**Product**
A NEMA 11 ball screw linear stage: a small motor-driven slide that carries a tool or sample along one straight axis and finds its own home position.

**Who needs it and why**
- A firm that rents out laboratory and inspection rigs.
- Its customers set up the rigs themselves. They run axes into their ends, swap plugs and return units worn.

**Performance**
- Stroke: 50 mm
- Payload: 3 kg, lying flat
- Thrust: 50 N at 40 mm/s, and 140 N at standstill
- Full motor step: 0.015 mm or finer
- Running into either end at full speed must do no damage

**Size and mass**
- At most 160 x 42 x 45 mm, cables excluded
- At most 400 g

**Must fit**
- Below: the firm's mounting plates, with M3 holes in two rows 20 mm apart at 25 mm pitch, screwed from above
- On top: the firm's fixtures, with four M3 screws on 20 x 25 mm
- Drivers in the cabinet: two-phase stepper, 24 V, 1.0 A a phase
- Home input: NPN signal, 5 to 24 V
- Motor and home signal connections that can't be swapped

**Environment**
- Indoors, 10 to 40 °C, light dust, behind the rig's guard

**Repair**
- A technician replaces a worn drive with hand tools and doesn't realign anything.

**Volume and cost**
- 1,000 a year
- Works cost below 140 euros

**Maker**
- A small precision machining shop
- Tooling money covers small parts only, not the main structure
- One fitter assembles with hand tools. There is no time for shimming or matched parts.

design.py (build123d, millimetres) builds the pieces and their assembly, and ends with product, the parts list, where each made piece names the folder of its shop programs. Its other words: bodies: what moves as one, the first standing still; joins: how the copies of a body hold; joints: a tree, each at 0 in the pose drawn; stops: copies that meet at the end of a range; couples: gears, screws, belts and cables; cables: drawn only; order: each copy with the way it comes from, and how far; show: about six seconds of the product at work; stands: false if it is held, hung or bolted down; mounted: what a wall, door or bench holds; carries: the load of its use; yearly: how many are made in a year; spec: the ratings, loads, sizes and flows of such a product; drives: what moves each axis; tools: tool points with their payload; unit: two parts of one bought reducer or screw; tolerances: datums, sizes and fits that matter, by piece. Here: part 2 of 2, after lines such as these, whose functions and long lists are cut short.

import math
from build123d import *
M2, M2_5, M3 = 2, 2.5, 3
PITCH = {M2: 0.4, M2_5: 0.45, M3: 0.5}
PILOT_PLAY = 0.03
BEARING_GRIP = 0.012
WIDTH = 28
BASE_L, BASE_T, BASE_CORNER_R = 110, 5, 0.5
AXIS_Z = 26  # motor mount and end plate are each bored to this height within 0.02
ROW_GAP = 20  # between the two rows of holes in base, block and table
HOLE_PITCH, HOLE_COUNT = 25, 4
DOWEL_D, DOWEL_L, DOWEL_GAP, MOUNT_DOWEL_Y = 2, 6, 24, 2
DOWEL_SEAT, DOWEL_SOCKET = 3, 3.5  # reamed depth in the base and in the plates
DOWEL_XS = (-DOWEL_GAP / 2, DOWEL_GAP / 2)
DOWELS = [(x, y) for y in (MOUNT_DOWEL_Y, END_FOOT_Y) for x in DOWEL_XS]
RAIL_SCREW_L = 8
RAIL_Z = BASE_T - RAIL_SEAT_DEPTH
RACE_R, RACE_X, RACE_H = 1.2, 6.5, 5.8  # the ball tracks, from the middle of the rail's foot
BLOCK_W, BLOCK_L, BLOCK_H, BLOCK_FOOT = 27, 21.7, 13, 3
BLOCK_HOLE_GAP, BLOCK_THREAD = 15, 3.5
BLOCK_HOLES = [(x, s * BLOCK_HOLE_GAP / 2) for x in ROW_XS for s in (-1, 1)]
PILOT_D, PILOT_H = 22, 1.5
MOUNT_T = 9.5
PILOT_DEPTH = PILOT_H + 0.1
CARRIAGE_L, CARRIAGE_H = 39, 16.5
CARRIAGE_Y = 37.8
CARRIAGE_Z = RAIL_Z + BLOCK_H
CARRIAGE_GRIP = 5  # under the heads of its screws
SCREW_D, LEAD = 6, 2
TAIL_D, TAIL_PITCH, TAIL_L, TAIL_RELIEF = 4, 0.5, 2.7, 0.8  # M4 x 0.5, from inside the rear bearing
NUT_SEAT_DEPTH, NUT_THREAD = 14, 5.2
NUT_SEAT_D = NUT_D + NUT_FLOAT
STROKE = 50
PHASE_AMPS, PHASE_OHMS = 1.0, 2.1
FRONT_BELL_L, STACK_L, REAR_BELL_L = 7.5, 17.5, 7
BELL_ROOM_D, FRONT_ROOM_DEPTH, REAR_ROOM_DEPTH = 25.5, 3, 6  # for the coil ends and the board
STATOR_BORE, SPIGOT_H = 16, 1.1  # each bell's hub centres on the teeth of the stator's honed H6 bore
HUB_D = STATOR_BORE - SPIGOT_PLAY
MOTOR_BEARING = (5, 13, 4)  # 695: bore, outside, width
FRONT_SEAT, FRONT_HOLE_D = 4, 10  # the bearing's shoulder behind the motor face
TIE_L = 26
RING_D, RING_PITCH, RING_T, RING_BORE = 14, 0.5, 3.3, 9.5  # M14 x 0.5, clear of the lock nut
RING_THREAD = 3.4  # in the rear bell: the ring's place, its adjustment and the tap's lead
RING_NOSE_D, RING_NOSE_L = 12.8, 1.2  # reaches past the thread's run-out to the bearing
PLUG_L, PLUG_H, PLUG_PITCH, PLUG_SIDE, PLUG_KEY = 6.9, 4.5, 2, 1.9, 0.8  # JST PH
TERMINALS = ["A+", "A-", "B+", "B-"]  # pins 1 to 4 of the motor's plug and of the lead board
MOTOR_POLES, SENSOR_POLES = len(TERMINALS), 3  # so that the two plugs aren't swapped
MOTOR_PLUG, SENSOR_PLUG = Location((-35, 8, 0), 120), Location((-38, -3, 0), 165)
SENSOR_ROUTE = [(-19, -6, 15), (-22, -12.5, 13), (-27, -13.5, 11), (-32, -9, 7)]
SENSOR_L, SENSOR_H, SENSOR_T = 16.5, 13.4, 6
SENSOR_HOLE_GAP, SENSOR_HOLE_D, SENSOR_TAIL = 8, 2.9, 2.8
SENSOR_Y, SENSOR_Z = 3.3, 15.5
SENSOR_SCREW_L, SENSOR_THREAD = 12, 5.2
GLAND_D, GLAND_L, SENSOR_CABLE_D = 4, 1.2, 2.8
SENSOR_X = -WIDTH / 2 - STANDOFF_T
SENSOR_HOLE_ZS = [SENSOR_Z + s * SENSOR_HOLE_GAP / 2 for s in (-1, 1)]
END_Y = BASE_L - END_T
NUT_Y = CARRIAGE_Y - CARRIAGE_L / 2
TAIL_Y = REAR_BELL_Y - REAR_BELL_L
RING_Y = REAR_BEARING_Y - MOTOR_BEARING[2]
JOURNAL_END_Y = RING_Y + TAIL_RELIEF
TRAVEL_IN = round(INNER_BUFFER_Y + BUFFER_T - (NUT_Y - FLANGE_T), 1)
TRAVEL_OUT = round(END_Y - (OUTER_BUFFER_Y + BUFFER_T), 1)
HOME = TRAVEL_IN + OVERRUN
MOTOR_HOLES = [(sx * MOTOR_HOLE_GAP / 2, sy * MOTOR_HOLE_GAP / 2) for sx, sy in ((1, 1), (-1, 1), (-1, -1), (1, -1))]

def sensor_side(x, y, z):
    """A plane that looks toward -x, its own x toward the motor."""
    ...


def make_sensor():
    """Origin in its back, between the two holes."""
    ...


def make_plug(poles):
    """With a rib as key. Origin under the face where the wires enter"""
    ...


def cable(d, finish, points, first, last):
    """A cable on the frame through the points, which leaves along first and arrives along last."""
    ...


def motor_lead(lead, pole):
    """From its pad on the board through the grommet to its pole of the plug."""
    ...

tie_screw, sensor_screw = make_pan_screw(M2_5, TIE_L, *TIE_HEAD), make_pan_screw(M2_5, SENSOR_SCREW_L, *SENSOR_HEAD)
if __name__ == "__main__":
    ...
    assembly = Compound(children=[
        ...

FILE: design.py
        Location(sensor_side(SENSOR_X, SENSOR_Y, SENSOR_Z)) * make_sensor(),  # Sensor-1
        *[Location(sensor_side(SENSOR_X - SENSOR_T, SENSOR_Y, z)) * sensor_screw for z in SENSOR_HOLE_ZS],  # Sensor screw
        MOTOR_PLUG * make_plug(MOTOR_POLES),  # Plug-1
        SENSOR_PLUG * make_plug(SENSOR_POLES),  # Sensor plug-1
    ])


def copies(name, count):
    return [f"{name}-{k + 1}" for k in range(count)]


def thread(male, d, start, end, pitch=None):
    return {"male": male, "d": d, "pitch": pitch or PITCH[d], "from": list(start), "to": list(end)}


def put(names, way, travel):
    return {"put": names, "from": way, "travel": travel}


def anodised(folder, **more):
    return {"folder": folder, "material": "aluminium 6061-T6", "finish": "black anodised", **more}


def bell_tolerances(face_z, spigot_z, seat_d, seat_z, *more):
    """A bell lies on the stator and centres by its spigot. The bearing seat is bored true to the spigot, in the same set-up."""
    spigot = [0, HUB_D / 2, spigot_z]
    return {"general": "ISO 2768-mK", "datums": [[0, (BELL_ROOM_D + WIDTH) / 4, face_z], spigot, [*MOTOR_HOLES[0], seat_z]],
            "features": [{"at": spigot, "size": "h7"}, {"at": [0, seat_d / 2, seat_z], "size": "H7", "position": 0.01, "ra": 0.8}, *more]}


ABOVE, BELOW, TAIL, NOSE, SIDE = [0, 0, 1], [0, 0, -1], [0, -1, 0], [0, 1, 0], [-1, 0, 0]
BALL_SCREW = "rolled ball screw 0602 with flanged nut, ends machined"
GUIDE_BLOCK = "MGN12C linear guide block"
MOTOR_SET = f"NEMA 11 frameless hybrid stepper motor, stator and rotor, 1.8 deg, {PHASE_AMPS} A, {PHASE_OHMS} ohm, 0.05 N m"
MR84 = "ball bearing MR84ZZ 4x8x3"
MAIN_BEARING = "ball bearing 695ZZ C3 5x13x4"
ROTOR_PARTS = ["Rotor sleeve-1", *copies("Rotor cup", 2), "Rotor magnet-1"]
BLOCK_PARTS = ["Guide block-1", "Guide caps-1"]
TABLE = [0, CARRIAGE_Y, CARRIAGE_Z + CARRIAGE_H]
PAYLOAD_KG, RATED_N, SPEED = 3, 50, 40
STALL_N = 140  # 0.05 N m through a lead of 2 mm at 90 %
# Stall thrust and the 8 mJ of rotor and payload at full speed, into a buffer of 300 to 700 N/mm.
# A 695 bears 215 N along its axis, and 108 N in steady running.
BUFFER_N = 175
CRASH_N = 350  # the same run with a buffer gone, which the end plate still bears

product = {
    "name": "NEMA 11 ball screw linear stage",
    "yearly": 1000,
    "pieces": {
        "Base": anodised("base"),
        "Motor mount": anodised("motor_mount"),
        "End plate": anodised("end_plate"),
        "Carriage": anodised("carriage"),
        "Front bell": anodised("front_bell"),
        "Rear bell": anodised("rear_bell", threads=[thread(False, RING_D, (0, 0, REAR_BELL_L), (0, 0, REAR_BELL_L - RING_THREAD), RING_PITCH)]),
        "Sensor spacer": anodised("sensor_spacer"),
        "Preload ring": {"folder": "preload_ring", "material": "brass C360", "finish": "brass",
                         "threads": [thread(True, RING_D, (0, 0, 0), (0, 0, RING_T - RING_NOSE_L), RING_PITCH)]},
        "Rotor spacer": {"folder": "rotor_spacer", "material": "stainless steel 303", "finish": "stainless steel"},
        "Flag": {"folder": "flag", "material": "structural steel S355", "finish": "blackened steel"},
        "Buffer": {"folder": "buffer", "material": "rubber NBR", "finish": "black rubber"},
        "Lead grommet": {"folder": "lead_grommet", "material": "PA6", "finish": "#b5ae78 plastic"},
        "Lead board": {"folder": "lead_board", "material": "FR4", "finish": "green plastic"},
        "Rear seal": {"folder": "rear_seal", "material": "PET", "finish": "white plastic"},
        "Label": {"folder": "label", "material": "PET", "finish": "white plastic"},

        "Rail": {"bought": "MGN12 linear guide rail, 100 long", "material": "steel", "finish": "stainless steel", "grams": 65},
        "Guide block": {"bought": GUIDE_BLOCK, "material": "steel", "finish": "stainless steel", "grams": 30,
                        "threads": [thread(False, M3, (*at, BLOCK_H), (*at, BLOCK_H - BLOCK_THREAD)) for at in BLOCK_HOLES]},
        "Guide caps": {"bought": GUIDE_BLOCK, "material": "acetal (POM)", "finish": "black plastic", "grams": 4},
        "Ball screw": {"bought": BALL_SCREW, "material": "steel", "finish": "stainless steel", "grams": 25,
                       "threads": [thread(True, TAIL_D, (0, 0, JOURNAL_END_Y), (0, 0, RING_Y - TAIL_L), TAIL_PITCH)]},
        "Ball nut": {"bought": BALL_SCREW, "material": "steel", "finish": "steel", "grams": 16},
        "Stator": {"bought": MOTOR_SET, "material": "steel", "finish": "#26262a paint", "grams": 50},
        "Coil former": {"bought": MOTOR_SET, "material": "PA6", "finish": "white plastic", "grams": 0.5},
        "Winding": {"bought": MOTOR_SET, "material": "copper", "finish": "copper", "grams": 9},
        "Rotor cup": {"bought": MOTOR_SET, "material": "steel", "finish": "steel", "grams": 6.8},
        "Rotor sleeve": {"bought": MOTOR_SET, "material": "stainless steel 316", "finish": "stainless steel", "grams": 3.5},
        "Rotor magnet": {"bought": MOTOR_SET, "material": "NdFeB", "finish": "nickel", "grams": 1.3},
        "Main bearing outer ring": {"bought": MAIN_BEARING, "material": "steel", "finish": "steel", "grams": 1.7},
        "Main bearing inner ring": {"bought": MAIN_BEARING, "material": "steel", "finish": "steel", "grams": 0.7},
        "End bearing outer ring": {"bought": MR84, "material": "steel", "finish": "stainless steel", "grams": 0.4},
        "End bearing inner ring": {"bought": MR84, "material": "steel", "finish": "stainless steel", "grams": 0.2},
        "Sensor": {"bought": "slotted photo sensor, U type, NPN, 5 to 24 V 15 mA, with cable", "material": "PC", "finish": "black plastic", "grams": 2},
        "Plug": {"bought": f"JST PHR-{MOTOR_POLES} plug with crimp contacts, 2 A", "material": "PA6", "finish": "white plastic", "grams": 0.3},
        "Sensor plug": {"bought": f"JST PHR-{SENSOR_POLES} plug with crimp contacts, 2 A", "material": "PA6", "finish": "white plastic", "grams": 0.2},

        "Rail screw": {"bought": f"DIN 7984 low head socket screw M3x{RAIL_SCREW_L}", "material": "stainless steel", "finish": "stainless steel",
                       "grams": 0.7, "threads": [thread(True, M3, (0, 0, 0), (0, 0, -RAIL_SCREW_L))]},
        "Rail washer": {"bought": "serrated safety washer S3, 3.2 x 5.5 x 0.45", "material": "spring steel", "finish": "steel", "grams": 0.05},
        "Dowel": {"bought": f"ISO2338 {DOWEL_D}x{DOWEL_L}"},
        "Lock nut": {"bought": f"ISO4035 M{TAIL_D}x{TAIL_PITCH}"},
        "Carriage screw": {"bought": "ISO4762 M3x8", "finish": "blackened steel"},
        "Mount screw": {"bought": "ISO4762 M3x6", "finish": "stainless steel"},
        "End plate screw": {"bought": "ISO4762 M2x8", "finish": "blackened steel"},  # class 12.9: they hold the outer stop
        "Flange screw": {"bought": "ISO4762 M2.5x8", "finish": "stainless steel"},
        "Bell screw": {"bought": "ISO4762 M2.5x10", "finish": "stainless steel"},
        "Flag screw": {"bought": "ISO7045 M2x4", "finish": "blackened steel"},
        "Tie screw": {"bought": f"tie screw M2.5x{TIE_L} with small pan head", "material": "steel", "finish": "blackened steel", "grams": 1.1,
                      "threads": [thread(True, M2_5, (0, 0, 0), (0, 0, -TIE_L))]},
        "Sensor screw": {"bought": f"JIS B1111 pan head screw M2.5x{SENSOR_SCREW_L}", "material": "steel", "finish": "blackened steel", "grams": 0.6,
                         "threads": [thread(True, M2_5, (0, 0, 0), (0, 0, -SENSOR_SCREW_L))]},
    },
    "tolerances": {
        "Front bell": bell_tolerances(FRONT_BELL_L, FRONT_BELL_L + SPIGOT_H / 2, MOTOR_BEARING[1] - BEARING_GRIP, FRONT_SEAT + MOTOR_BEARING[2] / 2,
                                      {"at": [0, (PILOT_D - PILOT_PLAY) / 2, -PILOT_H / 2], "size": "h8", "position": 0.02}),
        "Rear bell": bell_tolerances(0, -SPIGOT_H / 2, MOTOR_BEARING[1], MOTOR_BEARING[2] / 2),
        # The heights of the motor's pilot and of the nut's seat, each from the face that its piece stands on
        "Motor mount": {"general": "ISO 2768-mK",
                        "datums": [[0, BASE_T - AXIS_Z, MOUNT_T / 2], [0, -(PILOT_D + WIDTH) / 4, MOUNT_T],
                                   [DOWEL_XS[0], BASE_T - AXIS_Z + DOWEL_SOCKET / 2, MOUNT_T - MOUNT_DOWEL_Y]],
                        "features": [{"at": [0, PILOT_D / 2, MOUNT_T - PILOT_DEPTH / 2], "size": "H7", "position": 0.02}]},
        "Carriage": {"general": "ISO 2768-mK",
                     "datums": [[0, 0, 0], [ROW_GAP / 2, -CARRIAGE_L / 2, CARRIAGE_H / 2], [*BLOCK_HOLES[0], CARRIAGE_GRIP / 2]],
                     "features": [{"at": [NUT_SEAT_D / 2, (NUT_SEAT_DEPTH - CARRIAGE_L) / 2, AXIS_Z - CARRIAGE_Z], "size": "H11", "position": 0.1}]},
    },
    "bodies": {
        "frame": ["Base-1"],
        "carriage": ["Carriage-1", *BLOCK_PARTS, *copies("Carriage screw", 4), "Ball nut-1", *copies("Flange screw", 4),
                     "Buffer-2", "Flag-1", *copies("Flag screw", 2)],
        "rotor": ["Ball screw-1", *ROTOR_PARTS, *copies("Rotor spacer", 2), *copies("Main bearing inner ring", 2),
                  "Lock nut-1", "End bearing inner ring-1"],
    },
    "joins": [
        ["Rotor sleeve-1", "Ball screw-1", "glue"],  # retaining compound
        ["Lock nut-1", "Ball screw-1", "glue"],  # thread locker
        ["Main bearing outer ring-1", "Front bell-1", "press"],
        ["End bearing outer ring-1", "End plate-1", "glue"],  # retaining compound
        ["Preload ring-1", "Rear bell-1", "glue"],  # thread locker
        ["Buffer-1", "Motor mount-1", "glue"],
        ["Buffer-2", "Carriage-1", "glue"],
        ["Lead board-1", "Winding-1", "solder"],
        ["Rear seal-1", "Rear bell-1", "glue"],
        ["Label-1", "Stator-1", "glue"],
        ["Label-1", "Rear bell-1", "glue"],
    ],
    "joints": [
        {"name": "travel", "type": "slide", "on": "frame", "moves": "carriage", "at": [0, CARRIAGE_Y, RAIL_Z + RACE_H], "axis": NOSE,
         "range": [TRAVEL_IN, TRAVEL_OUT]},
        {"name": "spindle", "type": "hinge", "on": "frame", "moves": "rotor", "at": [0, -FRONT_SEAT, AXIS_Z], "axis": NOSE},
    ],
    "stops": [
        {"joint": "travel", "at": TRAVEL_IN, "between": ["Ball nut-1", "Buffer-1"]},
        {"joint": "travel", "at": TRAVEL_OUT, "between": ["Buffer-2", "End plate-1"]},
    ],
    "couples": [{"follows": "spindle", "drive": "travel", "ratio": -360 / LEAD, "between": ["Ball screw-1", "Ball nut-1"], "unit": True}],
    "drives": [{"joint": "travel", "by": ["Stator-1", "Rotor cup-1"], "rated": RATED_N, "peak": STALL_N, "speed": SPEED, "brake": False}],
    "tools": [{"on": "Carriage-1", "at": TABLE, "payload_kg": PAYLOAD_KG}],
    "carries": [{"on": ["Carriage-1"], "newtons": 10 * PAYLOAD_KG}],
    # Motor rail: 24 V, 1.0 A a phase, from a two-phase chopper driver in the user's cabinet, whose stop button cuts it.
    #   Phase A: the two red leads, on pins 1 and 2. Phase B: the two green leads, on pins 3 and 4.
    #   AWG 26, from Plug-1 over the lead board to the winding.
    # Sensor rail: 5 to 24 V, 15 mA, from the controller. Supply, 0 V and the NPN output run in the black cable to Sensor plug-1
    #   and the controller's home input. The stage has no brake, encoder or fan.
    "cables": [
        *[motor_lead(lead, pole) for pole, lead in enumerate(TERMINALS)],
        cable(SENSOR_CABLE_D, "black rubber",
              [(SENSOR_X - SENSOR_T / 2, SENSOR_Y - SENSOR_TAIL - GLAND_L, SENSOR_Z), *SENSOR_ROUTE, (SENSOR_PLUG * Pos(0, 0, PLUG_H / 2)).position],
              TAIL, SENSOR_PLUG.x_axis.direction),
    ],
    "order": [
        {"group": "end support", "steps": [
            {"put": ["End plate-1"]},
            put(["End bearing outer ring-1", "End bearing inner ring-1"], TAIL, 10),
        ]},
        {"group": "motor front", "steps": [
            {"put": ["Front bell-1"]},
            put(["Main bearing outer ring-1", "Main bearing inner ring-1"], TAIL, 15),
            put(["Motor mount-1"], NOSE, 15),
            put(copies("Bell screw", 4), NOSE, 20),
            put(["Buffer-1"], NOSE, 10),
        ]},
        {"group": "wired stator", "steps": [
            {"put": ["Stator-1", "Coil former-1", "Winding-1"]},
            put(["Lead board-1"], TAIL, 10),
        ]},
        {"group": "drive", "steps": [
            {"put": ["Ball screw-1", "Ball nut-1"]},
            put(["Carriage-1"], NOSE, 100),
            put(copies("Flange screw", 4), TAIL, 55),  # only snug, with the driver beside the bare journal
            put(["Buffer-2"], NOSE, 60),
            put(["@motor front"], TAIL, 45),
            put(["Rotor spacer-1"], TAIL, 30),
            put(ROTOR_PARTS, TAIL, 30),  # a frameless set comes as a loose rotor and a loose stator
            put(["Rotor spacer-2"], TAIL, 15),
            put(["@wired stator"], TAIL, 30),
            put(["Lead grommet-1"], SIDE, 15),  # slid along the leads
            put(["Rear bell-1"], TAIL, 15),
            put(copies("Tie screw", 4), TAIL, 35),
            put(["Main bearing outer ring-2", "Main bearing inner ring-2"], TAIL, 15),
            put(["Lock nut-1"], TAIL, 10),  # 0.7 N m, against a key in the screw's far end
            put(["Preload ring-1"], TAIL, 10),
            put(["Rear seal-1"], TAIL, 10),
            put(["Label-1"], ABOVE, 10),
            put(["@end support"], NOSE, 15),
        ]},
        {"put": ["Base-1"]},
        put(["Rail-1"], ABOVE, 15),
        put(copies("Rail washer", HOLE_COUNT), ABOVE, 15),
        put(copies("Rail screw", HOLE_COUNT), ABOVE, 20),
        put(BLOCK_PARTS, NOSE, 95),
        put(copies("Dowel", len(DOWELS)), ABOVE, 10),
        put(["@drive"], ABOVE, 30),  # held by motor and end plate, onto the dowels
        put(copies("Mount screw", 2), BELOW, 15),
        put(copies("End plate screw", 2), BELOW, 15),
        put(copies("Carriage screw", 4), ABOVE, 30),
        # The carriage is run 20 out, and a straight ball-end driver tightens the flange screws past the motor's sides
        put(["Flag-1"], SIDE, 15),
        put(copies("Flag screw", 2), SIDE, 15),
        put(copies("Sensor spacer", 2), SIDE, 15),
        put(["Sensor-1"], SIDE, 15),
        put(copies("Sensor screw", 2), SIDE, 20),
        put(["Plug-1"], SIDE, 15),
        put(["Sensor plug-1"], SIDE, 15),
    ],
    "show": [
        {"move": {"travel": HOME}, "seconds": 0.8},
        {"move": {"travel": HOME + STROKE}, "seconds": 2},
        *[{"move": {"travel": at}, "seconds": 0.8} for at in (33, 22, 11, 0)],
    ],
    "stands": False,  # bolted into the user's machine, whose guard covers the open screw and the carriage's ends
    "mounted": ["Base-1"],
    "spec": {
        "grams": 350,
        "size": [BASE_L - TAIL_Y, None, AXIS_Z + WIDTH / 2],
        "volts": 24,
        "watts": 4.2,
        "work": [{"drive": "travel", "by": "motor", "out": "travel", "travel": STROKE, "newtons": RATED_N, "rated": STALL_N}],
        "loads": [{"on": "Carriage-1", "newtons": STALL_N, "way": NOSE, "at": TABLE},
                  {"on": "End plate-1", "newtons": BUFFER_N, "way": NOSE, "at": [0, END_Y, AXIS_Z]},
                  *[{"on": "Ball screw-1", "newtons": BUFFER_N, "way": way, "at": [0, NUT_Y, AXIS_Z]} for way in (NOSE, TAIL)],
                  {"on": "End plate-1", "newtons": CRASH_N, "way": NOSE, "at": [0, END_Y, CARRIAGE_Z]}],
    },
}
